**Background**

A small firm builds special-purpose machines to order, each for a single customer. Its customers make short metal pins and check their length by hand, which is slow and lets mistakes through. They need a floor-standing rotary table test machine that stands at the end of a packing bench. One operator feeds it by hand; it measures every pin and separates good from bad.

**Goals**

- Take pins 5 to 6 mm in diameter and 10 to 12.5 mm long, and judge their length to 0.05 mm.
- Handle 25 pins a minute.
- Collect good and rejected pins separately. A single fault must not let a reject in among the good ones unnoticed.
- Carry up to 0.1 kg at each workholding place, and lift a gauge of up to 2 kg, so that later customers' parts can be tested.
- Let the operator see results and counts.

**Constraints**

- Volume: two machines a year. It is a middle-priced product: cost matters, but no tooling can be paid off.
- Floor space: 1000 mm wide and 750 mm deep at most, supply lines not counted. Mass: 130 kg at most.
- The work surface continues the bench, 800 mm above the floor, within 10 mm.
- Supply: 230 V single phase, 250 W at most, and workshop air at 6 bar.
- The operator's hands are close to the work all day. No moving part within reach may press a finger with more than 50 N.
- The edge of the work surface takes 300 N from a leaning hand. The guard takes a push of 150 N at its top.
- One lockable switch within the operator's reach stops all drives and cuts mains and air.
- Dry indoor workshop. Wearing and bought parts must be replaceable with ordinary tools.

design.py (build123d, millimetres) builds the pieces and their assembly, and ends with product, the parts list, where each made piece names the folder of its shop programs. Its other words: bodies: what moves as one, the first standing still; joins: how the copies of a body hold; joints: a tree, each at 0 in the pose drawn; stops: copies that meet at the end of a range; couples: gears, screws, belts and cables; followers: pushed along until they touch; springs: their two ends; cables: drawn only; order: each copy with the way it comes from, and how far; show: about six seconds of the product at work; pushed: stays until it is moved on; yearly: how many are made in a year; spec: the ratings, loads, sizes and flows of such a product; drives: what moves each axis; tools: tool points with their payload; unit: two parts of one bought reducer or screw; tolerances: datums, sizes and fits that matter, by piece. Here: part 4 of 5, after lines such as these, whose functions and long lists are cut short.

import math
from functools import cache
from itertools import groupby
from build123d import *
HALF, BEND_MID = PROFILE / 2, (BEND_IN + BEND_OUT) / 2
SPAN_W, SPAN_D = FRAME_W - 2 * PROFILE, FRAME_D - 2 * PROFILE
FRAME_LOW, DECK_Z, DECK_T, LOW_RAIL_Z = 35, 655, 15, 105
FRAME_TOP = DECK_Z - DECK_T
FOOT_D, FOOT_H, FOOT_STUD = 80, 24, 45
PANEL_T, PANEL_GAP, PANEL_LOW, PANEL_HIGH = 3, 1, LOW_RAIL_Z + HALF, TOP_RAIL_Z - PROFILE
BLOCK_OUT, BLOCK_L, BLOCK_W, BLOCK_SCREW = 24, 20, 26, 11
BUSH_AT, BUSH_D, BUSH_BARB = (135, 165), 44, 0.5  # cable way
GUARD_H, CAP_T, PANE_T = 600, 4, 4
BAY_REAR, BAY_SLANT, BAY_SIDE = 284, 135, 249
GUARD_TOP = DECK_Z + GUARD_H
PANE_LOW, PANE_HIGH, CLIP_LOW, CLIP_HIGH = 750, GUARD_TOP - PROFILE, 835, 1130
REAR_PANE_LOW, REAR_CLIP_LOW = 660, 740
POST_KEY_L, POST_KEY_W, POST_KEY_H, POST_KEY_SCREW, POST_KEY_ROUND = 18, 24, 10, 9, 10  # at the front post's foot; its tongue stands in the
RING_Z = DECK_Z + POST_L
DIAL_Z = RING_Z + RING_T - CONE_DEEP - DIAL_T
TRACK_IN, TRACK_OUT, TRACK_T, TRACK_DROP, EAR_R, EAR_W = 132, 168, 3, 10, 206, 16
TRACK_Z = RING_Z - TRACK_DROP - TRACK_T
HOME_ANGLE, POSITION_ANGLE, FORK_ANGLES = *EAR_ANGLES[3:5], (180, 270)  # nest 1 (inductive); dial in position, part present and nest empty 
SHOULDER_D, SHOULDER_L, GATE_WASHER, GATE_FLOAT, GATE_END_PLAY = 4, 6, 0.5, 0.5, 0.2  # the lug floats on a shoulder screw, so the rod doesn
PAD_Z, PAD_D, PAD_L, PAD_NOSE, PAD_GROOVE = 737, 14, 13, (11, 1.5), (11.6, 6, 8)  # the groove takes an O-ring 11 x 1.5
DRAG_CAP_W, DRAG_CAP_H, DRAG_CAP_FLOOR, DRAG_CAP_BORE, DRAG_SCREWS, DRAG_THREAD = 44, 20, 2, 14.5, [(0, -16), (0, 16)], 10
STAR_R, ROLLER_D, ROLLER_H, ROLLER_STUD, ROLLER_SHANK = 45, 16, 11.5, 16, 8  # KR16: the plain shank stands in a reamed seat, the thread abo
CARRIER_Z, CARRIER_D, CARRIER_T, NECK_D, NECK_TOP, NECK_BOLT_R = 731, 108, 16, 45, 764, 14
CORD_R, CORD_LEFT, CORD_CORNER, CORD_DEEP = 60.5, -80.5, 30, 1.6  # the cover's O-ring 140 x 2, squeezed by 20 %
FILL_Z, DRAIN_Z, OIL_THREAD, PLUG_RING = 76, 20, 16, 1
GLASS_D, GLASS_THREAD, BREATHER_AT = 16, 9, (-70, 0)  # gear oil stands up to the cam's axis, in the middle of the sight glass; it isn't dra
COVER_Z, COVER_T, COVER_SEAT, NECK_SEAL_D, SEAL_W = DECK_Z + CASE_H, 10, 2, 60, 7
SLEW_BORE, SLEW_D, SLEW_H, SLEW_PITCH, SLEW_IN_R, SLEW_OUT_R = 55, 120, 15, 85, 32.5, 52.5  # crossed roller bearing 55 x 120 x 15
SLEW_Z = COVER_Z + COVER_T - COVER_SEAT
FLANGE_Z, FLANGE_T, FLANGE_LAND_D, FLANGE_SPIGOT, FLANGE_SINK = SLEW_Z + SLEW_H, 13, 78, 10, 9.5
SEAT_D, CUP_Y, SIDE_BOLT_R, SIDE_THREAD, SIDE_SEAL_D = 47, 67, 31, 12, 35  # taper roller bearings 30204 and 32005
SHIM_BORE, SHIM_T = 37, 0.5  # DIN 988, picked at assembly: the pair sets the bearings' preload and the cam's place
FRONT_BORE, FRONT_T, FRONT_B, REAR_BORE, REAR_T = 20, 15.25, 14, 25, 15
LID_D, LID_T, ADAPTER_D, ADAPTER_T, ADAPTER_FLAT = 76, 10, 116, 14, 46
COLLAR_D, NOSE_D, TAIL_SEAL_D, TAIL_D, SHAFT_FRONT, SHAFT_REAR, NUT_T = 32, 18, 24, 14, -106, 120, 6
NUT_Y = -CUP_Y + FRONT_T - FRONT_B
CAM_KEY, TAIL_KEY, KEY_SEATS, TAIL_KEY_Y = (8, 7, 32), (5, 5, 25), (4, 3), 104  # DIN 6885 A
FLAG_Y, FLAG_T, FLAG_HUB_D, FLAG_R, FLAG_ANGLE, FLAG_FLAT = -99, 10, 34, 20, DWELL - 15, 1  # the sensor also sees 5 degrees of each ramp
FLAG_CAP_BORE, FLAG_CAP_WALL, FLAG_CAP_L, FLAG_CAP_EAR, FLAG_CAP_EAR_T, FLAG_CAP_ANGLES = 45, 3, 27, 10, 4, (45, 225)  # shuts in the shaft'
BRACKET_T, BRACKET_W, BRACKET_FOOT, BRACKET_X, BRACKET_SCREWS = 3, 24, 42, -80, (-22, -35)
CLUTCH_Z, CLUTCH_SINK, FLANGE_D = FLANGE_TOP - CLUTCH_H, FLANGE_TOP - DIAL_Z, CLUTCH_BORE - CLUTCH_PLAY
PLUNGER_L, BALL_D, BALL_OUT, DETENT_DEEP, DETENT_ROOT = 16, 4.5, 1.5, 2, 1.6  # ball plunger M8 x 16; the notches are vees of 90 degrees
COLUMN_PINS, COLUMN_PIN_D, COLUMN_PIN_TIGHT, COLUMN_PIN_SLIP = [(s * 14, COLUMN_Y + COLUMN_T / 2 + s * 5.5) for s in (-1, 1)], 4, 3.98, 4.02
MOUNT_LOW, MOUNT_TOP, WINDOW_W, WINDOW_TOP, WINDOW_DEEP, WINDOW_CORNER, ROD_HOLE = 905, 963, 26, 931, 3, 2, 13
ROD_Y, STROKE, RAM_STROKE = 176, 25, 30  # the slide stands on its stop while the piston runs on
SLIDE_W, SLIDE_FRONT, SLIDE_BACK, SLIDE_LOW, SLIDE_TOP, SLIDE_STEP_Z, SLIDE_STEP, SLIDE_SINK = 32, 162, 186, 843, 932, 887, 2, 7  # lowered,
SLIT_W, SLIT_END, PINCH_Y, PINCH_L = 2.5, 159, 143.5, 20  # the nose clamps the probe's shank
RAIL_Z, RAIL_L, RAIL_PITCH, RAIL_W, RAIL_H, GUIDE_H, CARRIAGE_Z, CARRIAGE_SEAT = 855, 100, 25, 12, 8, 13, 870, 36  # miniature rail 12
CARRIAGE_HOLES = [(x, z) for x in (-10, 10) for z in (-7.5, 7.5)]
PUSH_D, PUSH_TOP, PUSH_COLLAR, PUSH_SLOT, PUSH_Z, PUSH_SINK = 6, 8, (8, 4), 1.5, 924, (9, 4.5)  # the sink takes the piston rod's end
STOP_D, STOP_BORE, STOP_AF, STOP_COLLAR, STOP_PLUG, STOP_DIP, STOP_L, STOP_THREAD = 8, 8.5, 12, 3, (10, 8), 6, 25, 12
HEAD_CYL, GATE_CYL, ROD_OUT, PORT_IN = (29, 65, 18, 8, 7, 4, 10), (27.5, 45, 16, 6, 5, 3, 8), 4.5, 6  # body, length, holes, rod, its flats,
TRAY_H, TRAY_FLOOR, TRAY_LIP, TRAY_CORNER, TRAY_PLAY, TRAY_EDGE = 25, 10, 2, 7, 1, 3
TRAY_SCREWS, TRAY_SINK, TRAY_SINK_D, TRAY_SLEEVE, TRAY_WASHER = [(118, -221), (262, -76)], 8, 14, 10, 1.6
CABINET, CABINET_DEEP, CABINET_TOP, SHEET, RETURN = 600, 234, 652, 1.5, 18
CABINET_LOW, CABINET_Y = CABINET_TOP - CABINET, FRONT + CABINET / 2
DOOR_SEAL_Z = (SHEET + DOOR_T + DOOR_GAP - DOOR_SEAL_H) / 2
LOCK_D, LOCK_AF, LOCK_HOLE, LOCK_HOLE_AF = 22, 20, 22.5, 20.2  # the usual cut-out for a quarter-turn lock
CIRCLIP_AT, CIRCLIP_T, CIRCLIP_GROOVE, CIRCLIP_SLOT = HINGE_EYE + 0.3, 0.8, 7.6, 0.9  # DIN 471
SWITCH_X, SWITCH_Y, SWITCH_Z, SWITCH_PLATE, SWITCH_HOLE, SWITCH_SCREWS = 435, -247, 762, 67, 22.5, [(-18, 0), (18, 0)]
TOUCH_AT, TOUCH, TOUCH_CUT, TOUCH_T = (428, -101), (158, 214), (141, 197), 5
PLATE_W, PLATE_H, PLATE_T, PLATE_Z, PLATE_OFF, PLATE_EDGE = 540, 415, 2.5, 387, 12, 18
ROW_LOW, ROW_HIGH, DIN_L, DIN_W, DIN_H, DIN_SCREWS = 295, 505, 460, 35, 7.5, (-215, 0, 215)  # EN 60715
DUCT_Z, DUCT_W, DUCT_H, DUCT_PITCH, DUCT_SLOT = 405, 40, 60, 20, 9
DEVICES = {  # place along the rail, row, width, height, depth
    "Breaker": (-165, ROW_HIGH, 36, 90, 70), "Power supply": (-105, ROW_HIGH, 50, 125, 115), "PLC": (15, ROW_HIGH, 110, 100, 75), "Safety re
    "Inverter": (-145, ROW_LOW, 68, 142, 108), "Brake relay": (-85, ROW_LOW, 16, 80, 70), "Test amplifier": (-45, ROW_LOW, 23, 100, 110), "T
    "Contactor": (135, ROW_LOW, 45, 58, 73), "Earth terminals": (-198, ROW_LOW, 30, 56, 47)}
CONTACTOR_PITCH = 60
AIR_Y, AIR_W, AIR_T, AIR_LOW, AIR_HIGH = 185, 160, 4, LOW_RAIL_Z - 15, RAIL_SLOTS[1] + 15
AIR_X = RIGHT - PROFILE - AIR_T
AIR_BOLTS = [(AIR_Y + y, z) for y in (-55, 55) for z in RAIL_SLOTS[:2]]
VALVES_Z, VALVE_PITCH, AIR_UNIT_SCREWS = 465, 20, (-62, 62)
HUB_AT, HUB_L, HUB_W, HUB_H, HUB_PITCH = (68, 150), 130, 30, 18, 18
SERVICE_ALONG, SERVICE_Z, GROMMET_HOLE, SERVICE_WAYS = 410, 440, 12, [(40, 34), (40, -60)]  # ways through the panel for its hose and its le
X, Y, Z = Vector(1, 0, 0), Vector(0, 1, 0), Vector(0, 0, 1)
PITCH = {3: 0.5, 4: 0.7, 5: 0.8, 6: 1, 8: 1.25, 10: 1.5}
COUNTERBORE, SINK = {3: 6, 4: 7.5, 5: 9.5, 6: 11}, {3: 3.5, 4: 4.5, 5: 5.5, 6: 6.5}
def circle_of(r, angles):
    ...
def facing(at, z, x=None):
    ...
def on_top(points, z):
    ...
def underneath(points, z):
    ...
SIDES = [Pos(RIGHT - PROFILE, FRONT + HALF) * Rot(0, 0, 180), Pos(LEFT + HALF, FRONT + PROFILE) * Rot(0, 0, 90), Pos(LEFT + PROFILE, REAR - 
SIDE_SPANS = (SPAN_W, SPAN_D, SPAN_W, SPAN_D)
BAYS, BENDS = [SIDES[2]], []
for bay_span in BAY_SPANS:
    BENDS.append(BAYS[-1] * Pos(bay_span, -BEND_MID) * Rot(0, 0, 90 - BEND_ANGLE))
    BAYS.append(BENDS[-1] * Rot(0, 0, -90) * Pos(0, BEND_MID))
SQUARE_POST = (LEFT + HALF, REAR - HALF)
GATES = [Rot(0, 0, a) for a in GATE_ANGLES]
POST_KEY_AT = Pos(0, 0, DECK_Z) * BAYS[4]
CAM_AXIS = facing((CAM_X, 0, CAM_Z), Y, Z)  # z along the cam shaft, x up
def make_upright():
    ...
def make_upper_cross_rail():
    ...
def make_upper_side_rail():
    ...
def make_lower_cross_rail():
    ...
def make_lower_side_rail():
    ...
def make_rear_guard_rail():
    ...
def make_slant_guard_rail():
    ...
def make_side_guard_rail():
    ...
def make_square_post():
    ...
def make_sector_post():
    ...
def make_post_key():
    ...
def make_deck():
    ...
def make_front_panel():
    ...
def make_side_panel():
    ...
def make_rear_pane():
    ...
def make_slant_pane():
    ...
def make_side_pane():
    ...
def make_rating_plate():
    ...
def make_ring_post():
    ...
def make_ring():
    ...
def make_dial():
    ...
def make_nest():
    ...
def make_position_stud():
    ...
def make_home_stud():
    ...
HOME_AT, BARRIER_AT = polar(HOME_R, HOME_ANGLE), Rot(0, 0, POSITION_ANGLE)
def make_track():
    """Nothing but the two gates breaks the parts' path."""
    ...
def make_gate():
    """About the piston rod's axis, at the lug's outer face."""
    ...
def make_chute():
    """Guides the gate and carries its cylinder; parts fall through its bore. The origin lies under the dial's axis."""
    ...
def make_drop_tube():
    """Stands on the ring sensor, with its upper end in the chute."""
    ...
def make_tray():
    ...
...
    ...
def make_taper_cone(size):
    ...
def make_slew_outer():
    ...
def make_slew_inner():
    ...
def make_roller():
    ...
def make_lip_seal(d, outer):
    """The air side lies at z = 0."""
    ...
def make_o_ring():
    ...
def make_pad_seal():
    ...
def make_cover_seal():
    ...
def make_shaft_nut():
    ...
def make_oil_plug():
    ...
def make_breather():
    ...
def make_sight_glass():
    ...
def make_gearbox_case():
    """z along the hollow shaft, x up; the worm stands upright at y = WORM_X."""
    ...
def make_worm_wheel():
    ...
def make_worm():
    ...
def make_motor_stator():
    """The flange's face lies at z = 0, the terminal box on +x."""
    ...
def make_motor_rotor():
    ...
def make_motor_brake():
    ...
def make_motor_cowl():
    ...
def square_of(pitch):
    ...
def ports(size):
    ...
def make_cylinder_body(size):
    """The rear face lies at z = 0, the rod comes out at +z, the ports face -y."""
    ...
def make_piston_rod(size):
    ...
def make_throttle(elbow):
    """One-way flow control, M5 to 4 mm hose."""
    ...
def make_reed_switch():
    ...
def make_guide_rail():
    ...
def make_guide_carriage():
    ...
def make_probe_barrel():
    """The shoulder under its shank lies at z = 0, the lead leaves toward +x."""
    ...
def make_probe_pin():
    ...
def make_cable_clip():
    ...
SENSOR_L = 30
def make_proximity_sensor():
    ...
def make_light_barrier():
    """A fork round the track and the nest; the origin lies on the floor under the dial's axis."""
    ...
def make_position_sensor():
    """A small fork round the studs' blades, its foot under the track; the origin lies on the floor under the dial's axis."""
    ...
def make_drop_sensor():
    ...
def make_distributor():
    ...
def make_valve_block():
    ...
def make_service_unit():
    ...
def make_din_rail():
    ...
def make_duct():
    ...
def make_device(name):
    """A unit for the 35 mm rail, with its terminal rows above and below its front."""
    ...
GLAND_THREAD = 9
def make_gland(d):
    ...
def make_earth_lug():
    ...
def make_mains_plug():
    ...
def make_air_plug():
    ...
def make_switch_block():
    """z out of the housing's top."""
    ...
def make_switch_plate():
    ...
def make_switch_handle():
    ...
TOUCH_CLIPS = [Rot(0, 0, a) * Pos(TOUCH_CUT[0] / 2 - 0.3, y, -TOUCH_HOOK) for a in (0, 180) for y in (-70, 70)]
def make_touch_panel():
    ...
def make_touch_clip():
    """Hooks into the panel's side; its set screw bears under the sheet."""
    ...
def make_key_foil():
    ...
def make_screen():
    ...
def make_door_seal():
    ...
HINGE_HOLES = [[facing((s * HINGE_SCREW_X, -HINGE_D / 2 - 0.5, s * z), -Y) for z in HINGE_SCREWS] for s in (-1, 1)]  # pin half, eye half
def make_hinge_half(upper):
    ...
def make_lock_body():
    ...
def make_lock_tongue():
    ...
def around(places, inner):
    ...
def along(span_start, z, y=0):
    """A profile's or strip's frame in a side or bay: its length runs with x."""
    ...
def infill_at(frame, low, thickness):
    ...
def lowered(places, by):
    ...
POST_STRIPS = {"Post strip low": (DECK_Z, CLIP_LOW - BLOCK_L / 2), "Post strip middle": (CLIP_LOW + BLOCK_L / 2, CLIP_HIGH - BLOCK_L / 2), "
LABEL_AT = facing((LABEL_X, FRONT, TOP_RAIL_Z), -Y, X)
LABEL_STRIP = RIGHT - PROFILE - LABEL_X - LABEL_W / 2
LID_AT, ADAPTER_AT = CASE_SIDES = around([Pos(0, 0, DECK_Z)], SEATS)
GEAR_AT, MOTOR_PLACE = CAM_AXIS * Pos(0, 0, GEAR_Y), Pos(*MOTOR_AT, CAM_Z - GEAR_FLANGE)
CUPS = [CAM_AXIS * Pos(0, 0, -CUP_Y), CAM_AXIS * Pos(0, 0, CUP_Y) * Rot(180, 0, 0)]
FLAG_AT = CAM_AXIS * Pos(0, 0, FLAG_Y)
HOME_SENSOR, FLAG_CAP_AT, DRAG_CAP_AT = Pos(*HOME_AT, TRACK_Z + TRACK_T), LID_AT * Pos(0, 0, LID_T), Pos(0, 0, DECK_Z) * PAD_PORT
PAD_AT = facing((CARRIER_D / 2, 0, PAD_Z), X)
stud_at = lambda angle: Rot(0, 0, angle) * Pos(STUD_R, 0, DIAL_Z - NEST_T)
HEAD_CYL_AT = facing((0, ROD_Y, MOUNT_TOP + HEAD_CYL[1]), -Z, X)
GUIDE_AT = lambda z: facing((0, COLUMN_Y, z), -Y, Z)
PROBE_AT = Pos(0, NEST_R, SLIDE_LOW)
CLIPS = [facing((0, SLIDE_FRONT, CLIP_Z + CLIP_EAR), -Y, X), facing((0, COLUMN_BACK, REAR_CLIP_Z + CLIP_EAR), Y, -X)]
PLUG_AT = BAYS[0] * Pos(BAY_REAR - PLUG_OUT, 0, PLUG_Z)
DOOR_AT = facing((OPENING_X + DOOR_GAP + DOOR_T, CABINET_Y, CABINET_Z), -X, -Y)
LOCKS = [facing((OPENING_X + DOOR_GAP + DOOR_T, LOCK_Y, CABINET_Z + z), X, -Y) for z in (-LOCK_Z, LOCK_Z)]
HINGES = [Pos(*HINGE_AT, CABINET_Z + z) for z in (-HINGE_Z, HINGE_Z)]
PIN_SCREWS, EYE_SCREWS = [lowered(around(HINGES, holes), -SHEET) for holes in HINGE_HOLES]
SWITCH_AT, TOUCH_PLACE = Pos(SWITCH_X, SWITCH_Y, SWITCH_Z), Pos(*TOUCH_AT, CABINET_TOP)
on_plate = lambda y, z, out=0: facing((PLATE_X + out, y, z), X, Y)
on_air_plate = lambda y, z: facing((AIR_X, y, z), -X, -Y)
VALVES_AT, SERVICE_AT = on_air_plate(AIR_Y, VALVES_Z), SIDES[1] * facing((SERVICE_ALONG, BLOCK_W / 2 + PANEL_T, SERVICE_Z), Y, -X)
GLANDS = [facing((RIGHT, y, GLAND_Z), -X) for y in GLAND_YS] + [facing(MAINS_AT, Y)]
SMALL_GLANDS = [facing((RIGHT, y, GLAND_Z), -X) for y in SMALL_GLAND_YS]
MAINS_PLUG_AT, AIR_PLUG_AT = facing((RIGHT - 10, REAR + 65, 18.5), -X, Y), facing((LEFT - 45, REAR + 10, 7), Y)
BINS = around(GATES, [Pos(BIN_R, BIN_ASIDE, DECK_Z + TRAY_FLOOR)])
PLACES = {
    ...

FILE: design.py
    "Contactor": [on_plate(DEVICES["Contactor"][0] + k * CONTACTOR_PITCH, ROW_LOW) for k in range(2)],
    "Gland": GLANDS,
    "Gland nut": lowered(GLANDS, SHEET + 6),
    "Small gland": SMALL_GLANDS,
    "Small gland nut": lowered(SMALL_GLANDS, SHEET + 5),
    "Hinge screw": PIN_SCREWS + EYE_SCREWS,
    "Hinge pin half": HINGES, "Hinge eye half": HINGES, "Hinge circlip": lowered(HINGES, -CIRCLIP_AT), "Lock body": LOCKS, "Lock tongue": LOCKS,
    "Lock nut": lowered(LOCKS, SHEET + 5),
    "Air plate screw": [on_air_plate(*at) for at in AIR_BOLTS],
    "Air unit screw": around([VALVES_AT], on_top([(x, 0) for x in AIR_UNIT_SCREWS], 6)),
    "Service screw": around([SERVICE_AT], on_top([(x, 0) for x in AIR_UNIT_SCREWS], 6)),
    "Service nut": around([SERVICE_AT], underneath([(x, 0) for x in AIR_UNIT_SCREWS], -PANEL_T)),
    "Grommet": around([SERVICE_AT], on_top(SERVICE_WAYS, 0)),
    "Cable clip": CLIPS,
    "Clip screw": lowered(CLIPS, -1),
    "Switch screw": around([SWITCH_AT], on_top(SWITCH_SCREWS, 10)),
    "Touch panel clip": around([TOUCH_PLACE], TOUCH_CLIPS),
    "Probe screw": around([Pos(0, 0, SLIDE_LOW)], PINCH_HOLE),
    "Flag cap screw": around([FLAG_CAP_AT], on_top(FLAG_CAP_SCREWS, FLAG_CAP_EAR_T)),
    "Drag cap screw": around([DRAG_CAP_AT], on_top(DRAG_SCREWS, DRAG_CAP_L - SINK[5])),
    "Flag screw": [FLAG_AT * facing((NOSE_D / 2 - FLAG_FLAT + 8, 0, 0), X)],
}
# What turns or shakes (indexer, rollers, shaft nut, plungers, dial, nests, gates, push rod, stop rod, head) goes in with medium thread locker;
# on the outer ring screws, which lie above the oil, it also seals the cover's tapped holes
SCREWS = {
    "Rail screw": "ISO7380 M8x20", "Deck screw": "ISO10642 M8x25", "Label screw": "ISO7380 M4x10", "Panel screw": "ISO7380 M5x12", "Post screw": "ISO10642 M8x30", "Ring screw": "ISO10642 M8x35",
    "Tray screw": "ISO4762 M6x30", "Track screw": "ISO4762 M4x20", "Chute screw": "ISO4762 M4x35", "Drop sensor screw": "ISO4762 M3x10", "Gate cylinder screw": "ISO4762 M3x50",
    "Nest screw": "ISO10642 M4x16", "Dial screw": "ISO10642 M5x16", "Housing screw": "ISO4762 M6x25", "Cover screw": "ISO4762 M6x16", "Side screw": "ISO4762 M6x20", "Adapter screw": "ISO4762 M6x16",
    "Gearbox screw": "ISO4762 M6x75", "Outer ring screw": "ISO4762 M5x16", "Inner ring screw": "ISO4762 M5x16", "Carrier screw": "ISO4762 M6x20", "Bracket screw": "ISO4762 M4x10",
    "Distributor screw": "ISO4762 M4x25", "Column screw": "ISO4762 M6x25", "Anvil screw": "ISO4762 M6x20", "Guide screw": "ISO4762 M3x10", "Slide screw": "ISO4762 M3x16", "Mount screw": "ISO4762 M5x16",
    "Head cylinder screw": "ISO4762 M4x20", "Hood screw": "ISO10642 M4x12", "Cabinet screw": "ISO7380 M8x12", "Plate screw": "ISO7380 M4x8", "Air plate screw": "ISO4762 M5x14",
    "Air unit screw": "ISO4762 M4x10", "Clip screw": "ISO7380 M3x6", "Probe screw": f"ISO4762 M3x{PINCH_L}", "Switch screw": "ISO4762 M4x20", "Flag screw": "ISO4026 M5x8",
    "Saddle screw": "ISO4762 M4x10", "Earth screw": "ISO4762 M6x12", "Post key screw": "ISO4762 M5x16", "Part sensor screw": "ISO4762 M4x25", "Seat screw": "ISO4762 M4x10",
    "Service screw": "ISO4762 M4x16", "Stop screw": f"ISO4026 M5x{STOP_L}", "Position sensor screw": "ISO4762 M3x6", "Flag cap screw": "ISO4762 M4x12", "Drag cap screw": "ISO4762 M5x25",
    "Hinge screw": "ISO7380 M4x6"}
STRIPS = {"Upright strip": FRAME_TOP - FRAME_LOW, "Label strip": LABEL_STRIP, "Cross strip": SPAN_W, "Side strip": SPAN_D, "Post strip": GUARD_H, "Front post strip": GUARD_H - 2 * POST_KEY_H, "Rear rail strip": BAY_REAR,
          "Slant rail strip": BAY_SLANT, "Side rail strip": BAY_SIDE, **{name: high - low for name, (low, high) in POST_STRIPS.items()}}


def copies(name, shape):
    return [place * shape for place in PLACES[name]]


def screws(name):
    return copies(name, make_screw(SCREWS[name]))


def strips(name):
    return copies(name, make_slot_strip(STRIPS[name]))


if __name__ == "__main__":
    assembly = Compound(children=[
        *copies("Upright", make_upright()),  # Upright
        *copies("Foot", make_foot()),  # Foot
        *copies("Foot nut", make_nut(10, 16, 8.4)),  # Foot nut
        *copies("Upper cross rail", make_upper_cross_rail()),  # Upper cross rail
        *copies("Upper side rail", make_upper_side_rail()),  # Upper side rail
        *copies("Lower cross rail", make_lower_cross_rail()),  # Lower cross rail
        *copies("Lower side rail", make_lower_side_rail()),  # Lower side rail
        *screws("Rail screw"),  # Rail screw
        *copies("Slot nut M8", make_slot_nut(8)),  # Slot nut M8
        *copies("Slot nut M5", make_slot_nut(5)),  # Slot nut M5
        *copies("Slot nut M4", make_slot_nut(4)),  # Slot nut M4
        Pos(0, 0, FRAME_TOP) * make_deck(),  # Deck-1
        *screws("Deck screw"),  # Deck screw
        Pos(*BUSH_AT, DECK_Z) * make_deck_bush(),  # Deck bush-1
        LABEL_AT * make_rating_plate(),  # Rating plate-1
        *screws("Label screw"),  # Label screw
        *copies("Front panel", make_front_panel()),  # Front panel
        infill_at(SIDES[1], PANEL_LOW, PANEL_T) * make_side_panel(),  # Side panel-1
        *copies("Panel block", make_panel_block()),  # Panel block
        *screws("Panel screw"),  # Panel screw
        Pos(*SQUARE_POST, DECK_Z) * make_square_post(),  # Square post-1
        *copies("Sector post", make_sector_post()),  # Sector post
        POST_KEY_AT * make_post_key(),  # Post key-1
        *screws("Post key screw"),  # Post key screw
        Pos(*SQUARE_POST, GUARD_TOP) * make_end_cap(False),  # Square cap-1
        *copies("Sector cap", make_end_cap(True)),  # Sector cap
        BAYS[0] * along(0, GUARD_TOP - HALF) * make_rear_guard_rail(),  # Rear guard rail-1
        *copies("Slant guard rail", make_slant_guard_rail()),  # Slant guard rail
        BAYS[2] * along(0, GUARD_TOP - HALF) * make_side_guard_rail(),  # Side guard rail-1
        *copies("Corner connector", make_corner_connector()),  # Corner connector
        infill_at(BAYS[0], REAR_PANE_LOW, PANE_T) * make_rear_pane(),  # Rear pane-1
        *copies("Slant pane", make_slant_pane()),  # Slant pane
        infill_at(BAYS[2], PANE_LOW, PANE_T) * make_side_pane(),  # Side pane-1
        *strips("Upright strip"),  # Upright strip
        *strips("Label strip"),  # Label strip
        *strips("Cross strip"),  # Cross strip
        *strips("Side strip"),  # Side strip
        *strips("Post strip"),  # Post strip
        *strips("Front post strip"),  # Front post strip
        *strips("Post strip low"),  # Post strip low
        *strips("Post strip middle"),  # Post strip middle
        *strips("Post strip high"),  # Post strip high
        *strips("Rear rail strip"),  # Rear rail strip
        *strips("Slant rail strip"),  # Slant rail strip
        *strips("Side rail strip"),  # Side rail strip
        *copies("Ring post", make_ring_post()),  # Ring post
        *screws("Post screw"),  # Post screw
        Pos(0, 0, RING_Z) * make_ring(),  # Ring-1
        *screws("Ring screw"),  # Ring screw
        Pos(0, 0, DECK_Z) * make_tray(),  # Tray-1
        *copies("Tray sleeve", make_sleeve(TRAY_SLEEVE, 6.4, TRAY_H - TRAY_SINK)),  # Tray sleeve
        *copies("Tray washer", make_sleeve(12, 6.4, TRAY_WASHER)),  # Tray washer
        *screws("Tray screw"),  # Tray screw
        BINS[0] * make_bin(),  # Green bin-1
        BINS[1] * make_bin(),  # Red bin-1
        Pos(0, 0, TRACK_Z) * make_track(),  # Track-1
        *copies("Track spacer", make_sleeve(8, 4.3, TRACK_DROP)),  # Track spacer
        *screws("Track screw"),  # Track screw
        *copies("Proximity sensor", make_proximity_sensor()),  # Proximity sensor
        BARRIER_AT * make_position_sensor(),  # Position sensor-1
        *screws("Position sensor screw"),  # Position sensor screw
        *copies("Part sensor", make_light_barrier()),  # Part sensor
        *copies("Part sensor spacer", make_sleeve(8, 4.3, TRACK_DROP)),  # Part sensor spacer
        *screws("Part sensor screw"),  # Part sensor screw
        *copies("Sensor nut", make_nut(8, 13, 4)),  # Sensor nut
        *copies("Chute", make_chute()),  # Chute
        *screws("Chute screw"),  # Chute screw
        *screws("Seat screw"),  # Seat screw
        *copies("Drop tube", make_drop_tube()),  # Drop tube
        *copies("Drop sensor", make_drop_sensor()),  # Drop sensor
        *screws("Drop sensor screw"),  # Drop sensor screw
        *copies("Gate", make_gate()),  # Gate
        *copies("Gate washer", make_sleeve(7, 3.2, GATE_WASHER)),  # Gate washer
        *copies("Gate screw", make_shoulder_screw()),  # Gate screw
        *copies("Gate cylinder", make_cylinder_body(GATE_CYL)),  # Gate cylinder
        *copies("Gate piston", make_piston_rod(GATE_CYL)),  # Gate piston
        *screws("Gate cylinder screw"),  # Gate cylinder screw
        *copies("Gate throttle", make_throttle(False)),  # Gate throttle
        Pos(0, 0, DIAL_Z) * make_dial(),  # Dial-1
        *copies("Nest", make_nest()),  # Nest
        *copies("Position stud", make_position_stud()),  # Position stud
        stud_at(HOME_ANGLE) * make_home_stud(),  # Home stud-1
        *screws("Nest screw"),  # Nest screw
        *screws("Dial screw"),  # Dial screw
        *copies("Dial dowel", make_dowel(16)),  # Dial dowel
        Pos(0, 0, CLUTCH_Z) * make_dial_hub(),  # Dial hub-1
        *copies("Plunger", make_plunger_body()),  # Plunger
        *copies("Plunger ball", make_plunger_ball()),  # Plunger ball
        Pos(0, 0, DECK_Z) * make_indexer_housing(),  # Indexer housing-1
        *copies("Housing dowel", make_dowel(20)),  # Housing dowel
        *screws("Housing screw"),  # Housing screw
        *copies("Plug ring", make_sleeve(13.5, 10.2, PLUG_RING)),  # Plug ring
        *copies("Oil plug", make_oil_plug()),  # Oil plug
        Pos(0, 0, DECK_Z) * GLASS_PORT[0] * make_sight_glass(),  # Sight glass-1
        Pos(*BREATHER_AT, COVER_Z + COVER_T) * make_breather(),  # Breather-1
        Pos(0, 0, COVER_Z - CORD_DEEP / 2) * make_cover_seal(),  # Cover seal-1
        Pos(0, 0, COVER_Z) * make_indexer_cover(),  # Indexer cover-1
        *copies("Cover dowel", make_dowel(16)),  # Cover dowel
        *screws("Cover screw"),  # Cover screw
        CAM_AXIS * make_cam(),  # Cam-1
        CAM_AXIS * make_cam_shaft(),  # Cam shaft-1
        CAM_AXIS * facing((KEYWAYS[0][1], 0, 0), X, Z) * make_key(*CAM_KEY),  # Cam key-1
        CAM_AXIS * facing((KEYWAYS[1][1], 0, TAIL_KEY_Y), X, Z) * make_key(*TAIL_KEY),  # Gearbox key-1
        CAM_AXIS * Pos(0, 0, FRONT_T - CUP_Y) * make_cam_spacer(),  # Cam spacer-1
        CAM_AXIS * Pos(0, 0, NUT_Y) * Rot(180, 0, 0) * make_shaft_nut(),  # Shaft nut-1
        CUPS[0] * make_taper_cup("30204"),  # Front bearing cup-1
        CUPS[0] * make_taper_cone("30204"),  # Front bearing cone-1
        CUPS[1] * make_taper_cup("32005"),  # Rear bearing cup-1
        CUPS[1] * make_taper_cone("32005"),  # Rear bearing cone-1
        LID_AT * make_bearing_lid(),  # Bearing lid-1
        *screws("Side screw"),  # Side screw
        ADAPTER_AT * make_gearbox_adapter(),  # Gearbox adapter-1
        *screws("Adapter screw"),  # Adapter screw
        *copies("O-ring", make_o_ring()),  # O-ring
        *copies("Bearing shim", make_sleeve(SEAT_D - 0.2, SHIM_BORE, SHIM_T)),  # Bearing shim
        LID_AT * Pos(0, 0, LID_T - 2) * Rot(180, 0, 0) * make_lip_seal(NOSE_D, SIDE_SEAL_D),  # Front seal-1
        ADAPTER_AT * Pos(0, 0, ADAPTER_T - 2) * Rot(180, 0, 0) * make_lip_seal(TAIL_SEAL_D, SIDE_SEAL_D),  # Rear seal-1

        Pos(0, 0, COVER_Z + SEAL_W) * Rot(180, 0, 0) * make_lip_seal(NECK_D, NECK_SEAL_D),  # Neck seal-1
        Pos(0, 0, CARRIER_Z) * make_roller_carrier(),  # Roller carrier-1
        *copies("Roller", make_roller()),  # Roller
        PAD_AT * make_drag_pad(),  # Drag pad-1
        PAD_AT * Pos(0, 0, sum(PAD_GROOVE[1:]) / 2) * make_pad_seal(),  # Pad seal-1
        PAD_AT * Pos(0, 0, PAD_L) * make_drag_spring(),  # Drag spring-1
        DRAG_CAP_AT * make_drag_cap(),  # Drag cap-1
        *screws("Drag cap screw"),  # Drag cap screw
        Pos(0, 0, SLEW_Z) * make_slew_outer(),  # Output bearing outer ring-1
        Pos(0, 0, SLEW_Z) * make_slew_inner(),  # Output bearing inner ring-1
        *screws("Outer ring screw"),  # Outer ring screw
        *screws("Inner ring screw"),  # Inner ring screw
        Pos(0, 0, FLANGE_Z) * make_output_flange(),  # Output flange-1
        *screws("Carrier screw"),  # Carrier screw
        Pos(*NECK_PIN[0], NECK_TOP - 9) * make_dowel(20),  # Carrier dowel-1
        GEAR_AT * make_gearbox_case(),  # Gearbox case-1
        GEAR_AT * make_worm_wheel(),  # Worm wheel-1
        MOTOR_PLACE * make_worm(),  # Worm-1
        *screws("Gearbox screw"),  # Gearbox screw
        MOTOR_PLACE * make_motor_stator(),  # Motor stator-1
        MOTOR_PLACE * make_motor_rotor(),  # Motor rotor-1
        MOTOR_PLACE * make_motor_brake(),  # Motor brake-1
        MOTOR_PLACE * make_motor_cowl(),  # Motor cowl-1
        FLAG_AT * Pos(0, 0, -FLAG_T / 2) * make_dwell_flag(),  # Dwell flag-1
        *screws("Flag screw"),  # Flag screw
        FLAG_CAP_AT * make_flag_cap(),  # Flag cap-1
        *screws("Flag cap screw"),  # Flag cap screw
        Pos(BRACKET_X, FLAG_Y, DECK_Z) * make_sensor_bracket(),  # Sensor bracket-1
        *screws("Bracket screw"),  # Bracket screw
        Pos(*HUB_AT, DECK_Z) * make_distributor(),  # Distributor-1
        *screws("Distributor screw"),  # Distributor screw
        *copies("Cable saddle", make_cable_saddle()),  # Cable saddle
        *screws("Saddle screw"),  # Saddle screw
        Pos(0, 0, DECK_Z) * make_column(),  # Column-1
        *screws("Column screw"),  # Column screw
        *copies("Column dowel", make_dowel(16, COLUMN_PIN_D)),  # Column dowel
        Pos(0, 0, TRACK_Z) * make_anvil(),  # Anvil-1
        *screws("Anvil screw"),  # Anvil screw
        *screws("Stop screw"),  # Stop screw
        Pos(0, 0, TRACK_Z) * STOP_SCREW_HOLE[0] * make_nut(5, 8, 4.7),  # Stop nut-1
        GUIDE_AT(RAIL_Z) * make_guide_rail(),  # Guide rail-1
        GUIDE_AT(CARRIAGE_Z) * make_guide_carriage(),  # Guide carriage-1
        *screws("Guide screw"),  # Guide screw
        Pos(0, 0, SLIDE_LOW) * make_slide(),  # Slide-1
        *screws("Slide screw"),  # Slide screw
        Pos(0, ROD_Y, PUSH_Z) * make_push_rod(),  # Push rod-1
        Pos(0, ROD_Y, SPRING_Z) * make_head_spring(),  # Head spring-1
        Pos(0, ROD_Y, SLIDE_LOW) * make_stop_rod(),  # Stop rod-1
        PROBE_AT * make_probe_barrel(),  # Probe barrel-1
        PROBE_AT * make_probe_pin(),  # Probe pin-1
        *screws("Probe screw"),  # Probe screw
        *copies("Cable clip", make_cable_clip()),  # Cable clip
        *screws("Clip screw"),  # Clip screw
        Pos(0, 0, MOUNT_LOW) * make_cylinder_mount(),  # Cylinder mount-1
        *screws("Mount screw"),  # Mount screw
        HEAD_CYL_AT * make_cylinder_body(HEAD_CYL),  # Head cylinder-1
        HEAD_CYL_AT * make_piston_rod(HEAD_CYL),  # Head piston-1
        *screws("Head cylinder screw"),  # Head cylinder screw
        *copies("Head throttle", make_throttle(True)),  # Head throttle
        *copies("Reed switch", make_reed_switch()),  # Reed switch
        Pos(0, 0, MOUNT_TOP) * make_hood(),  # Hood-1
        *screws("Hood screw"),  # Hood screw
        PLUG_AT * make_inline_connector(),  # Inline connector-1
        *copies("Tie mount", make_tie_mount()),  # Tie mount
        *copies("Cable tie", make_cable_tie()),  # Cable tie
        CABINET_AT * make_cabinet_shell(),  # Cabinet shell-1
        CABINET_AT * make_cabinet_floor(),  # Cabinet floor-1
        CABINET_AT * Pos(0, 0, CABINET) * Rot(180, 0, 0) * make_cabinet_top(),  # Cabinet top-1
        Pos(SWITCH_X, SWITCH_Y, CABINET_TOP) * make_switch_housing(),  # Switch housing-1
        *screws("Cabinet screw"),  # Cabinet screw
        DOOR_AT * make_door(),  # Door-1
        DOOR_AT * Pos(0, 0, DOOR_SEAL_Z) * make_door_seal(),  # Door seal-1
        *copies("Hinge pin half", make_hinge_half(False)),  # Hinge pin half
        *copies("Hinge eye half", make_hinge_half(True)),  # Hinge eye half
        *copies("Hinge circlip", make_circlip()),  # Hinge circlip
        *screws("Hinge screw"),  # Hinge screw
        *copies("Lock body", make_lock_body()),  # Lock body
        *copies("Lock tongue", make_lock_tongue()),  # Lock tongue
        *copies("Lock nut", make_nut(LOCK_D, 27, 5)),  # Lock nut
        SWITCH_AT * make_switch_block(),  # Switch block-1
        SWITCH_AT * make_switch_plate(),  # Switch plate-1
        SWITCH_AT * make_switch_handle(),  # Switch handle-1
        *screws("Switch screw"),  # Switch screw
        TOUCH_PLACE * make_touch_panel(),  # Touch panel-1
        *copies("Touch panel clip", make_touch_clip()),  # Touch panel clip
        TOUCH_PLACE * Pos(0, 0, TOUCH_T - 2) * make_key_foil(),  # Key foil-1
        TOUCH_PLACE * Pos(0, 0, TOUCH_T - 2) * make_screen(),  # Screen-1
        *copies("Plate stud", make_weld_stud(8, 25)),  # Plate stud
        *copies("Plate spacer", make_sleeve(16, 10.5, PLATE_OFF)),  # Plate spacer
        *copies("Plate nut", make_nut(8, 13, 6.8)),  # Plate nut
        on_plate(CABINET_Y, PLATE_Z, -PLATE_T) * make_mounting_plate(),  # Mounting plate-1
        *copies("DIN rail", make_din_rail()),  # DIN rail
        on_plate(CABINET_Y, DUCT_Z) * make_duct(),  # Duct-1
        *screws("Plate screw"),  # Plate screw
        *copies("Rail nut", make_nut(4, 7, 3.2)),  # Rail nut
        *copies("Breaker", make_device("Breaker")),  # Breaker
        *copies("Power supply", make_device("Power supply")),  # Power supply
        *copies("PLC", make_device("PLC")),  # PLC
        *copies("Safety relay", make_device("Safety relay")),  # Safety relay
        *copies("Inverter", make_device("Inverter")),  # Inverter
        *copies("Brake relay", make_device("Brake relay")),  # Brake relay
        *copies("Test amplifier", make_device("Test amplifier")),  # Test amplifier
        *copies("Terminals", make_device("Terminals")),  # Terminals
        *copies("Earth terminals", make_device("Earth terminals")),  # Earth terminals
        *copies("Contactor", make_device("Contactor")),  # Contactor
        *copies("Gland", make_gland(20)),  # Gland
        *copies("Gland nut", make_nut(20, 26, 6)),  # Gland nut
        *copies("Small gland", make_gland(12)),  # Small gland
        *copies("Small gland nut", make_nut(12, 17, 5)),  # Small gland nut
        *copies("Earth stud", make_weld_stud(6, 12)),  # Earth stud
        *copies("Earth lug", make_earth_lug()),  # Earth lug
        *copies("Earth washer", make_sleeve(11, 6.4, 1)),  # Earth washer
        *copies("Earth nut", make_nut(6, 10, 5.2)),  # Earth nut
        *screws("Earth screw"),  # Earth screw
        MAINS_PLUG_AT * make_mains_plug(),  # Mains plug-1
        AIR_PLUG_AT * make_air_plug(),  # Air plug-1
        facing((AIR_X, AIR_Y, AIR_LOW), X, Y) * make_air_plate(),  # Air plate-1
        *screws("Air plate screw"),  # Air plate screw
        VALVES_AT * make_valve_block(),  # Valve block-1
        *screws("Air unit screw"),  # Air unit screw
        SERVICE_AT * make_service_unit(),  # Service unit-1
        *screws("Service screw"),  # Service screw
        *copies("Service nut", make_nut(4, 7, 3.2)),  # Service nut
        *copies("Grommet", make_grommet()),  # Grommet
    ])


# ---------------------------------------------------------------- the product

def every(name, *numbers):
    return [f"{name}-{k}" for k in numbers or range(1, len(PLACES.get(name, [0])) + 1)]


def all_of(*names):
    return [copy for name in names for copy in every(name)]


def place_of(copy):
    name, number = copy.rsplit("-", 1)
    return PLACES[name][int(number) - 1]


def xyz(vector):
    return [round(v, 4) + 0 for v in Vector(vector)]


def way_of(place, axis=Z):
    return (place * Pos(axis)).position - place.position


def made(material, finish, **more):
    return {"material": material, "finish": finish, **more}


def bought(name, material, finish, grams, *threads, **more):
    return {"bought": name, "material": material, "finish": finish, "grams": grams, **({"threads": list(threads)} if threads else {}), **more}


def thread(male, d, start, end, pitch=None):
    return {"male": male, "d": d, "pitch": pitch or PITCH[d], "from": xyz(start), "to": xyz(end)}


def tapped(places, d, depth):
    return [thread(False, d, p.position, (p * Pos(0, 0, -depth)).position) for p in places]


def cylinder_threads(size):
    return tapped(on_top(square_of(size[2]), size[1]) + underneath(square_of(size[2]), 0), 4, 8) + tapped(ports(size), 5, 4.5)


EXTRUDED, PLATE = "aluminium 6063-T6", "aluminium 6061-T6"
BLUE, NAVY, CABINET_GREY, MACHINE_GREY, BLACK = "#2446a8 plastic", "#262a6c paint", "#d3d4cf paint", "#6f7579 paint", "black plastic"
MADE = {
    **{name: made(EXTRUDED, "aluminium") for name in ("Upright", "Upper cross rail", "Upper side rail", "Lower cross rail", "Lower side rail", "Square post", "Sector post", "Rear guard rail", "Slant guard rail", "Side guard rail")},
    **{name: made(PLATE, "aluminium") for name in ("Deck", "Ring", "Dial", "Chute", "Column", "Cylinder mount", "Air plate", "Post key", "Drag cap")},
    "Slide": made(PLATE, "aluminium", threads=tapped(SPRING_HOLE, STOP_PLUG[0], PLUG_THREAD)),
    "Push rod": made("stainless steel 303", "stainless steel", threads=[thread(True, 4, (0, 0, PUSH_L + PUSH_NECK[1]), (0, 0, PUSH_L + PUSH_TOP))]),
    "Stop rod": made("stainless steel 303", "stainless steel", threads=[thread(True, STOP_PLUG[0], (0, 0, STOP_NECK[1]), (0, 0, STOP_PLUG[1]))]),
    **{name: made("aluminium 5052-H32", NAVY) for name in ("Front panel", "Side panel")},
    "Rating plate": made("aluminium 5052-H32", "#171a33 paint"),
    **{name: made("PC", "clear") for name in ("Rear pane", "Slant pane", "Side pane")},
    "Tray": made("HDPE", "white plastic"), "Hood": made("PA12", "#a4aaae plastic"),
    **{name: made("stainless steel 303", "stainless steel") for name in ("Ring post", "Gate")},
    "Track": made("stainless steel 304", "stainless steel", threads=[thread(False, 8, (*HOME_AT, TRACK_T), (*HOME_AT, 0), 1)]),
    "Sensor bracket": made("stainless steel 304", "stainless steel"),
    "Nest": made("stainless steel 420", "stainless steel"),
    **{name: made("steel C45", "blackened steel") for name in ("Position stud", "Anvil", "Dwell flag", "Bearing lid", "Gearbox adapter", "Output flange", "Dial hub", "Home stud")},
    **{name: made("steel C45", "steel") for name in ("Cam spacer", "Roller carrier")},
    "Cam": made("alloy steel 42CrMo4", "steel"),  # induction hardened; bore and dwell are ground
    "Cam shaft": made("alloy steel 42CrMo4", "steel", threads=[thread(True, FRONT_BORE, (0, 0, NUT_Y - NUT_T - 2), (0, 0, NUT_Y - 1), 1)]),
    **{name: made("cast iron", MACHINE_GREY) for name in ("Indexer housing", "Indexer cover")},
    **{name: made("steel DC01", CABINET_GREY) for name in ("Cabinet shell", "Cabinet floor", "Cabinet top", "Switch housing", "Door")},
    "Mounting plate": made("galvanised steel DX51D", "zinc steel"),
    "Flag cap": made("PA12", "#a4aaae plastic"), "Drop tube": made("acetal (POM)", "white plastic"), "Drag pad": made("phosphor bronze", "bronze"),
    **{name: made("spring steel", "steel") for name in ("Head spring", "Drag spring")}}

GEARMOTOR = "worm gearbox size 30, 15:1, with brake motor IEC 56 B14, 0.09 kW, 1340 rpm, 230/400 V, spring brake 24 V 1 N m"
OUTPUT_BEARING, GUIDE = "bolted crossed roller bearing 55 x 120 x 15, static 29.5 kN", "profile rail and carriage miniature 12, standard, 100 long, 2.84 kN"
HEAD_CYLINDER, GATE_CYLINDER = "compact air cylinder 16 x 30, inside thread M4", "compact air cylinder 12 x 10, inside thread M3"
PROBE, PLUNGER, LOCK = "inductive gauging probe, 5 mm range, linear within 0.02, sprung 1 N, shank 8 h6, side outlet", "ball plunger M8 x 16, slot, steel, 15 to 30 N", "quarter-turn cabinet lock, square insert"
MAIN_SWITCH, TOUCH_PANEL = "main and emergency-off switch 2-pole 230 V 16 A, padlockable, with shrouded supply terminals, earth terminal and two early-break contacts", "touch panel 6 inch with six keys, 24 V 9 W"
HINGE = "screw-on hinge 14 x 80, with two M4 threads in each half, through pin 8 and circlip groove"
SENSOR_THREAD = thread(True, 8, (0, 0, 0), (0, 0, 4 - SENSOR_L), 1)
DEVICE_NAMES = {
    "Breaker": ("miniature circuit breaker 2-pole 230 V C6", "white plastic", 220), "Power supply": ("DIN rail power supply 230 V to 24 V 5 A, fused", "#8a9096 plastic", 600),
    "PLC": ("compact PLC 24 V, 14 inputs, 10 outputs 0.5 A, 2 analogue inputs", "#4b555e plastic", 420), "Safety relay": ("two-channel safety relay 24 V, three contacts, monitored reset", "#e6c319 plastic", 290),
    "Inverter": ("frequency inverter 230 V 0.25 kW 1.7 A, with torque limit and motor protection", "#3c4349 plastic", 800), "Brake relay": ("brake relay 24 V 6 A with socket", "#d07a22 plastic", 70),
    "Test amplifier": ("amplifier for an inductive gauging probe, 24 V, 0 to 10 V", "#3f8a5a plastic", 140), "Terminals": ("three-level terminal blocks for 24 V, 13 wide, with a 2 A fuse for sensors and valves", "#9a9d9f plastic", 200),
    "Contactor": ("contactor 3-pole 7 A, coil 24 V, with mirror contact", "#c4c7c8 plastic", 290), "Earth terminals": ("earth terminal blocks 2.5 mm2, 4 wide, bridged", "#9fc02a plastic", 60)}
BOUGHT = {
    **{name: {"bought": size, "finish": "stainless steel"} for name, size in SCREWS.items()},
    **{name: bought(f"slot cover strip 8, {length:.0f} long", "PP", BLUE, round(0.018 * length, 1), flexible=True) for name, length in STRIPS.items()},
    **{name: bought(title, "PC-ABS V0", finish, grams) for name, (title, finish, grams) in DEVICE_NAMES.items()},
    **{f"Slot nut M{d}": bought(f"T-slot nut for profile, slot 8, M{d}, steel", "mild steel", "zinc steel", round(1.6 * d), thread(False, d, (0, 0, 1.2), (0, 0, -6.4))) for d in (4, 5, 8)},
    "Foot nut": {"bought": "ISO4032 M10"}, "Plate nut": {"bought": "ISO4032 M8"}, "Earth nut": {"bought": "ISO4032 M6"}, "Rail nut": {"bought": "ISO4032 M4"}, "Sensor nut": {"bought": "ISO4035 M8x1"},
    "Dial dowel": {"bought": "ISO2338 6x16"}, "Cover dowel": {"bought": "ISO2338 6x16"}, "Housing dowel": {"bought": "ISO2338 6x20"}, "Carrier dowel": {"bought": "ISO2338 6x20"},
    "Column dowel": {"bought": "ISO2338 4x16"}, "Stop nut": {"bought": "ISO4032 M5"}, "Service nut": {"bought": "ISO4032 M4"}, "Gate washer": {"bought": "ISO7089 M3"},
    "Gate screw": bought("shoulder screw 4 x 6, M3, 12.9", "alloy steel 12.9", "blackened steel", 1.7, thread(True, 3, (0, 0, -1.5), (0, 0, -7))),
    "Plunger": bought(PLUNGER, "mild steel", "blackened steel", 4.8, thread(True, 8, (0, 0, -PLUNGER_L), (0, 0, 0))), "Plunger ball": bought(PLUNGER, "hardened steel", "hardened steel", 0.37),
    "Grommet": bought("snap bush for a 12 mm hole, 3 mm panel", "PA6", BLACK, 0.5),
    "O-ring": {"bought": "ORING 43x2", "material": "rubber NBR"}, "Pad seal": {"bought": "ORING 11x1.5", "material": "rubber NBR"}, "Cover seal": bought("O-ring 140 x 2", "rubber NBR", "black rubber", 1.7),
    "Bearing shim": bought("shim ring DIN 988 37 x 47 x 0.5", "spring steel", "steel", 2.5), "Plug ring": bought("sealing ring DIN 7603 A 10 x 13.5 x 1", "copper", "copper", 0.5),
    "Cable saddle": bought("screw-on cable saddle for five 3 mm leads", "PA6", BLACK, 1),
    "Foot": bought("levelling foot 80, M10, with two holes for floor bolts M8", "PA6-GF30", BLACK, 95, thread(True, 10, (0, 0, FOOT_H), (0, 0, FOOT_H + FOOT_STUD))),
    "Deck bush": bought("snap-in cable bush 44, nylon", "PA6", BLACK, 9),
    "Panel block": bought("quarter-turn panel clip for slot 8, with M5 nut", "PA6-GF30", BLACK, 14, thread(False, 5, (0, BLOCK_W / 2, BLOCK_SCREW), (0, -BLOCK_W / 2, BLOCK_SCREW))),
    "Square cap": bought("profile end cap 40 x 40, ribbed pin", "PA6-GF30", BLACK, 6), "Sector cap": bought("profile end cap R40/80-45, ribbed pin", "PA6-GF30", BLACK, 8),
    "Corner connector": bought("inner corner clamp for slot 8, with two set screws", "zinc", "zinc steel", 24),
    "Green bin": bought("open-fronted storage bin 175 x 100 x 75, green", "PP", "#1f8f45 plastic", 95), "Red bin": bought("open-fronted storage bin 175 x 100 x 75, red", "PP", "#d0241a plastic", 95),
    "Tray sleeve": bought("compression limiter sleeve 10 x 6.4 x 17", "stainless steel", "stainless steel", 6), "Tray washer": {"bought": "ISO7089 M6"},
    **{name: bought("spacer sleeve 8 x 4.3 x 10", "stainless steel", "stainless steel", 3) for name in ("Track spacer", "Part sensor spacer")}, "Plate spacer": bought("spacer sleeve 16 x 10.5 x 12", "mild steel", "zinc steel", 12),
    "Proximity sensor": bought("inductive proximity sensor M8 x 1, flush, 2 mm, 24 V", "stainless steel", "stainless steel", 15, SENSOR_THREAD),
    "Part sensor": bought("fork light barrier, gap 60, 24 V", "zinc", "black paint", 55),
    "Position sensor": bought("fork light barrier, gap 6, aperture 0.5, with foot, 24 V", "PBT-GF30", BLACK, 4),
    "Drop sensor": bought("inductive ring sensor, bore 12, 24 V", "PBT-GF30", "#d9c21e plastic", 25),
    "Gate cylinder": bought(GATE_CYLINDER, "aluminium", "aluminium", 80, *tapped(ports(GATE_CYL), 5, 4.5)),
    "Gate piston": bought(GATE_CYLINDER, "stainless steel", "stainless steel", 8, *tapped([Pos(0, 0, GATE_CYL[1] + ROD_OUT)], 3, GATE_CYL[-1])),
    "Head cylinder": bought(HEAD_CYLINDER, "aluminium", "aluminium", 104, *cylinder_threads(HEAD_CYL)),
    "Head piston": bought(HEAD_CYLINDER, "stainless steel", "stainless steel", 20, *tapped([Pos(0, 0, HEAD_CYL[1] + ROD_OUT)], 4, HEAD_CYL[-1])),
    "Gate throttle": bought("one-way flow control M5, straight, for 4 mm hose", "brass", "nickel", 7, thread(True, 5, (0, 0, 0), (0, 0, -4))),
    "Head throttle": bought("one-way flow control M5, elbow, for 4 mm hose", "brass", "nickel", 9, thread(True, 5, (0, 0, 0), (0, 0, -4))),
    "Reed switch": bought("cylinder reed switch 24 V, clip-in", "PA6", BLACK, 3),
    "Oil plug": bought("screw plug DIN 908 M10 x 1", "mild steel", "zinc steel", 7, thread(True, 10, (0, 0, 0), (0, 0, -8), 1)),
    "Breather": bought("breather plug M10 x 1 with filter", "brass", "brass", 14, thread(True, 10, (0, 0, 0), (0, 0, -8), 1)),
    "Sight glass": bought("oil sight glass M16 x 1.5, with its seal", "aluminium", "aluminium", 8, thread(True, GLASS_D, (0, 0, 0), (0, 0, -8), 1.5)),
    "Cam key": bought("parallel key DIN 6885 A 8 x 7 x 32", "steel C45", "steel", 13), "Gearbox key": bought("parallel key DIN 6885 A 5 x 5 x 25", "steel C45", "steel", 5),
    "Shaft nut": bought("bearing nut KM4, M20 x 1", "steel C45", "steel", 19, thread(False, 20, (0, 0, 0), (0, 0, NUT_T), 1)),
    **{f"{end} bearing {part}": bought(f"taper roller bearing {size}", "bearing steel 100Cr6", "ground steel", grams)
       for end, size in (("Front", "30204, 20 x 47 x 15.25"), ("Rear", "32005, 25 x 47 x 15")) for part, grams in (("cup", 40), ("cone", 78))},
    **{f"{where} seal": bought(f"radial shaft seal {size} x 7", "rubber NBR", "black rubber", grams) for where, size, grams in (("Front", "18 x 35", 8), ("Rear", "24 x 35", 6), ("Neck", "45 x 60", 13))},
    "Roller": bought("stud cam follower KR16", "bearing steel 100Cr6", "ground steel", 19, thread(True, 6, (0, 0, ROLLER_SHANK), (0, 0, ROLLER_STUD))),
    "Output bearing outer ring": bought(OUTPUT_BEARING, "bearing steel", "ground steel", 631),
    "Output bearing inner ring": bought(OUTPUT_BEARING, "bearing steel", "ground steel", 369, *tapped(on_top(circle_of(SLEW_IN_R, SLEW_ANGLES), SLEW_H), 5, SLEW_H)),
    "Gearbox case": bought(GEARMOTOR, "aluminium", "#4f6f86 paint", 800), "Worm wheel": bought(GEARMOTOR, "phosphor bronze", "bronze", 300), "Worm": bought(GEARMOTOR, "steel C45", "steel", 100),
    "Motor stator": bought(GEARMOTOR, "aluminium", "#4f6f86 paint", 2200), "Motor rotor": bought(GEARMOTOR, "steel C45", "steel", 750),
    "Motor brake": bought(GEARMOTOR, "mild steel", "blackened steel", 380), "Motor cowl": bought(GEARMOTOR, "mild steel", "black paint", 130),
    "Distributor": bought("sensor distributor, 10 keyed M8 sockets and an M12 trunk, 24 V", "PA6", "#30353a plastic", 130),
    "Guide rail": bought(GUIDE, "bearing steel", "ground steel", 65),
    "Guide carriage": bought(GUIDE, "bearing steel", "ground steel", 34, *tapped(on_top([(z, x) for x, z in CARRIAGE_HOLES], GUIDE_H), 3, 3.5)),
    "Probe barrel": bought(PROBE, "stainless steel", "stainless steel", 28), "Probe pin": bought(PROBE, "stainless steel", "stainless steel", 1),
    "Cable clip": bought("P-clip 3", "stainless steel", "stainless steel", 1),
    "Inline connector": bought("in-line Y connector for two sensors, 24 V", "zinc", "#a19d8c paint", 60),
    "Tie mount": bought("cable tie clip for slot 8, with tie", "PA6", BLACK, 3), "Cable tie": bought("cable tie 3.6 x 140", "PA6", BLACK, 0.3, flexible=True),
    "Door seal": bought("hollow door seal 10 x 19, self-adhesive", "rubber EPDM", "black rubber", 220),
    "Hinge pin half": bought(HINGE, "mild steel", CABINET_GREY, 82, *tapped(HINGE_HOLES[0], 4, 5)), "Hinge eye half": bought(HINGE, "mild steel", CABINET_GREY, 52, *tapped(HINGE_HOLES[1], 4, 5)),
    "Hinge circlip": bought("shaft circlip DIN 471 8 x 0.8, groove 7.6 x 0.9", "spring steel", "blackened spring steel", 0.235, flexible=True),
    "Lock body": bought(LOCK, "PA6-GF30", BLACK, 18, thread(True, LOCK_D, (0, 0, 0), (0, 0, -15), 1.5)), "Lock tongue": bought(LOCK, "mild steel", "zinc steel", 35),
    "Lock nut": bought("lock nut M22 x 1.5", "mild steel", "zinc steel", 9, thread(False, LOCK_D, (0, 0, 0), (0, 0, 5), 1.5)),
    "Switch block": bought(MAIN_SWITCH, "PA6-GF30 V0", "#8a9096 plastic", 150, *tapped(on_top(SWITCH_SCREWS, -SHEET), 4, 12)), "Switch plate": bought(MAIN_SWITCH, "PA6", "#e8c81a plastic", 30), "Switch handle": bought(MAIN_SWITCH, "PA6", "#c8261a plastic", 30),
    "Touch panel": bought(TOUCH_PANEL, "PC-ABS V0", "#83888b plastic", 1020), "Key foil": bought(TOUCH_PANEL, "PET", "#6fa9ae plastic", 20), "Screen": bought(TOUCH_PANEL, "glass", "#9aa9dc plastic", 31),
    "Touch panel clip": bought("mounting clip for touch panel, with set screw", "PA6-GF30", BLACK, 2),
    "Plate stud": bought("weld stud M8 x 25", "mild steel", "steel", 8, thread(True, 8, (0, 0, 2), (0, 0, 25))), "Earth stud": bought("weld stud M6 x 12", "mild steel", "steel", 3, thread(True, 6, (0, 0, 1), (0, 0, 12))),
    "Earth lug": bought("ring terminal M6, 2.5 mm2", "copper", "tin", 2), "Earth washer": bought("toothed lock washer DIN 6798 A M6", "spring steel", "zinc steel", 0.4),
    "DIN rail": bought("mounting rail 35 x 7.5, 460 long", "mild steel", "zinc steel", 150), "Duct": bought("slotted wiring duct 40 x 60, 460 long", "PVC", "#9a9d9f plastic", 130),
    "Gland": bought("cable gland M20, nylon, with reducing seal for cable 5 to 10", "PA6", "#9a9d9f plastic", 10, thread(True, 20, (0, 0, 0), (0, 0, -GLAND_THREAD), 1.5)),
    "Gland nut": bought("lock nut M20 x 1.5, nylon", "PA6", "#9a9d9f plastic", 2, thread(False, 20, (0, 0, 0), (0, 0, 6), 1.5)),
    "Small gland": bought("cable gland M12, nylon, with reducing seal for cable 2 to 5", "PA6", "#9a9d9f plastic", 3, thread(True, 12, (0, 0, 0), (0, 0, -GLAND_THREAD), 1.5)),
    "Small gland nut": bought("lock nut M12 x 1.5, nylon", "PA6", "#9a9d9f plastic", 0.8, thread(False, 12, (0, 0, 0), (0, 0, 5), 1.5)),
    "Mains plug": bought("mains plug CEE 7/7, 230 V 16 A", "PVC", BLACK, 50), "Air plug": bought("air coupling plug 7.2 for 8 mm hose", "brass", "nickel", 25),
    "Valve block": bought("valve block with three 5/2 solenoid valves, spring return, 24 V 1 W", "aluminium", "aluminium", 520),
    "Service unit": bought("air service unit G1/4: shut-off, lockable filter regulator, dump valve 24 V 2 W, pressure switch", "aluminium", "#59626b paint", 700)}


def put(names, way=Z, travel=60, **more):
    return {"put": all_of(names) if isinstance(names, str) and names[0] != "@" else [names] if isinstance(names, str) else names, "from": xyz(way), "travel": travel, **more}


def drive_in(names, travel=40, axis=Z):
    """Each along its own axis; those that point the same way go in one step."""
    ways = {}
    for copy in every(names) if isinstance(names, str) else names:
        ways.setdefault(tuple(xyz(way_of(place_of(copy), axis))), []).append(copy)
    return [put(group, way, travel) for way, group in ways.items()]


def group(name, steps):
    return {"group": name, "steps": steps}


def near(name, frame, span, low, high):
    """The copies that lie in one side of the base, between two heights."""
    inside = lambda p: -HALF < p.X < span + HALF and abs(p.Y) < HALF and low < p.Z < high
    return [copy for copy in every(name) if inside((frame.inverse() * place_of(copy)).position)]


def rail_steps(level, low, high):
    steps = []
    for k, (side, span) in enumerate(zip(SIDES, SIDE_SPANS)):
        name = f"{level} {'side' if k % 2 else 'cross'} rail-{k // 2 + 1}"
        nuts = [copy for d in (4, 5, 8) for copy in near(f"Slot nut M{d}", side, span, low, high)]
        ends = [copy for copy in every("Rail screw")[6 * k:6 * k + 6] if low < place_of(copy).position.Z < high]
        steps += [group(name.lower(), [put([name])] + [put(nuts, way_of(side, X), span)] * bool(nuts) + drive_in(ends)), put("@" + name.lower(), Z, FRAME_TOP - low)]
    return steps


def gate_steps(n):
    out, pair = way_of(GATES[n - 1], X), (2 * n - 1, 2 * n)
    slider = [put([f"Gate cylinder-{n}", f"Gate piston-{n}"]), *drive_in(every("Gate throttle", *pair)), *drive_in([f"Reed switch-{n + 2}"], 20, X), put([f"Gate washer-{n}"], -out), put([f"Gate-{n}"], -out),
              *drive_in([f"Gate screw-{n}"]), put([f"Chute-{n}"], -Z), *drive_in(every("Gate cylinder screw", *pair), 55)]
    return [group(f"gate {n}", slider), put(f"@gate {n}", -Z), *drive_in(every("Chute screw", *pair) + every("Seat screw", *pair))]


def guard_steps(k, rail):
    run = way_of(BAYS[k], X)
    return [group(f"bay {k}", [put([rail]), put(every("Corner connector", 2 * k + 1), -run), put(every("Corner connector", 2 * k + 2), run)]), put(f"@bay {k}", Z, 80)]


def twist_in(copy):
    place = place_of(copy)
    return put([copy], way_of(place), 12, turn={"at": xyz(place.position), "axis": xyz(way_of(place)), "angle": 90})


EARTH_PARTS = ("lug", "washer", "nut")
GUARD_RAILS = ("Rear guard rail-1", "Slant guard rail-1", "Side guard rail-1", "Slant guard rail-2")
GEARMOTOR_PARTS = all_of("Gearbox case", "Worm wheel", "Worm", "Motor stator", "Motor rotor", "Motor brake", "Motor cowl")
ORDER = [
    put("Upright"), group("feet", [put("Foot"), put("Foot nut", Z, FOOT_STUD)]), put("@feet", -Z),
    *rail_steps("Lower", FRAME_LOW, PANEL_LOW + 1), *rail_steps("Upper", PANEL_HIGH - 1, FRAME_TOP),
    group("air", [put("Air plate"), put("Valve block", -X), *drive_in("Air unit screw")]),
    *[{"put": parts, "path": [[-120, 0, 0], [0, 0, FRAME_TOP]]} for parts in (["@air"], every("Air plate screw"))],
    group("deck", [put("Deck"), put("Column dowel"), put(all_of("Ring post", "Square post", "Sector post", "Column")), *drive_in("Post screw"), *drive_in("Column screw"), put("Deck bush"), put("Housing dowel"),
                   *[put([f"Earth {part}-3"], -Z) for part in EARTH_PARTS[:2]], *drive_in("Earth screw")]),
    put("@deck"), *drive_in("Deck screw"), put("Post key", way_of(POST_KEY_AT, X), 20), *drive_in("Post key screw"),
    group("cam shaft", [put("Cam shaft"), put(all_of("Cam key", "Gearbox key")), put("Rear bearing cone", Y, 110)]),
    group("lid", [put("Bearing lid"), put("Front seal", Y), put(every("O-ring", 1), Y)]),
    group("adapter", [put("Gearbox adapter"), put("Rear seal", -Y), put(every("O-ring", 2), -Y)]),
    group("pad", [put("Drag pad"), put("Pad seal", -X, 10)]),
    group("carrier", [put("Roller carrier"), put("Roller", -Z), put("Carrier dowel")]),
    group("clutch", [put("Dial hub"), put("Output flange"), *[put([body, ball], way_of(place_of(body), -Z), 30) for body, ball in zip(every("Plunger"), every("Plunger ball"))]]),
    group("cover", [put("Indexer cover"), put("Breather"), put("Neck seal"), put(all_of("Output bearing outer ring", "Output bearing inner ring")), *drive_in("Outer ring screw"), put("@clutch"),
                    *drive_in("Inner ring screw"), put("@carrier", -Z), *drive_in("Carrier screw")]),
    group("indexer", [put("Indexer housing"), *drive_in("Plug ring"), *drive_in("Oil plug"), put("Sight glass", -X), put("Cover dowel"), put("Cam", Z, 100), put("@cam shaft", Y, 200), put("Rear bearing cup", Y, 110), put("Cam spacer", -Y, 90),
                      put("Front bearing cone", -Y), put("Shaft nut", -Y), put("Front bearing cup", -Y), *drive_in("Bearing shim", 110, -Z),
                      put("@lid", -Y), *drive_in("Side screw"), put("@adapter", Y, 100), *drive_in("Adapter screw"),
                      put("Cover seal"), put("@cover"), *drive_in("Cover screw"), put("@pad", X, 20), put("Drag spring", X, 20), put("Drag cap", X, 30), *drive_in("Drag cap screw"),
                      put("Dwell flag", -Y), *drive_in("Flag screw"), put("Flag cap", -Y), *drive_in("Flag cap screw"), put(GEARMOTOR_PARTS, Y, 80), *drive_in("Gearbox screw", 80)]),
    put("@indexer", Z, 260), *drive_in("Housing screw"),
    group("dwell sensor", [put("Sensor bracket"), put(every("Proximity sensor", 2), -X), put(every("Sensor nut", 2), X), put(every("Sensor nut", 3), -X)]),
    {"put": ["@dwell sensor"], "path": [[-8, 0, 0], [0, 0, 60]]}, *drive_in("Bracket screw"), put("Distributor"), *drive_in("Distributor screw"), put("Cable saddle"), *drive_in("Saddle screw"),
    put("Tray", Z, 150), put("Tray sleeve"), put("Tray washer"), *drive_in("Tray screw"), put("Anvil", -Y, 20), *drive_in("Anvil screw"),
    group("ring", [put("Ring"), put("Track spacer", -Z), put("Track", -Z), *drive_in("Track screw"), put(every("Proximity sensor", 1), -Z), put(every("Sensor nut", 1), -Z),
                   put("Position sensor", -Z), *drive_in("Position sensor screw"), put("Part sensor spacer", -Z), put("Part sensor", -Z), *drive_in("Part sensor screw"),
                   *gate_steps(1), *gate_steps(2), put("Drop tube", -Z), put("Drop sensor", -Z), *drive_in("Drop sensor screw")]),
    put("@ring", Z, 520), *drive_in("Ring screw"),

    put("Guide rail", -Y), *drive_in("Guide screw"), put(["Cable clip-2"], Y, 20), *drive_in(["Clip screw-2"], 20),
    group("head", [put(all_of("Head cylinder", "Head piston")), *drive_in("Head throttle"), *drive_in(every("Reed switch", 1, 2), 20, X), put("Cylinder mount", -Z, 80), *drive_in("Head cylinder screw"),
                   put("Slide", -Z), put("Push rod", -Z, 130), put("Head spring", -Z, 90), put("Stop rod", -Z, 20), put("Guide carriage", Y, 20), *drive_in("Slide screw"),
                   put(all_of("Probe barrel", "Probe pin"), -Z), *drive_in("Probe screw"), put(["Cable clip-1"], -Y), *drive_in(["Clip screw-1"])]),
    put("@head", Z, 180), *drive_in("Mount screw"), put("Hood", Z, 80), *drive_in("Hood screw"), *[{"put": every(name), "path": [[0, 0, -28], [-120, -6, 0], [-220, 0, 0]]} for name in ("Stop screw", "Stop nut")],
    # the dial comes out the same way, from under the raised probe, with the station and its setting left as they are
    group("dial", [put("Dial"), put(all_of("Nest", "Position stud", "Home stud"), -Z), *drive_in("Nest screw")]),
    {"put": ["@dial"], "path": [[0, 0, 16.6], [0, -11, 0], [0, -12, 10], [0, 0, 260]]}, put("Dial dowel"), *drive_in("Dial screw"),
    group("switchgear", [put("Mounting plate"), put(all_of("DIN rail", "Duct"), X), *drive_in("Plate screw", 70), put("Rail nut", -X), put(all_of(*DEVICES), X)]),
    group("door", [put("Door"), put("Hinge eye half", Y), *drive_in(every("Hinge screw", 5, 6, 7, 8)), put(every("Earth stud", 2), -X), put("Door seal", -X), put("Lock body", X), put("Lock nut", -X), put("Lock tongue", -X),
                   *[put([f"Earth {part}-2"], -X) for part in EARTH_PARTS]]),
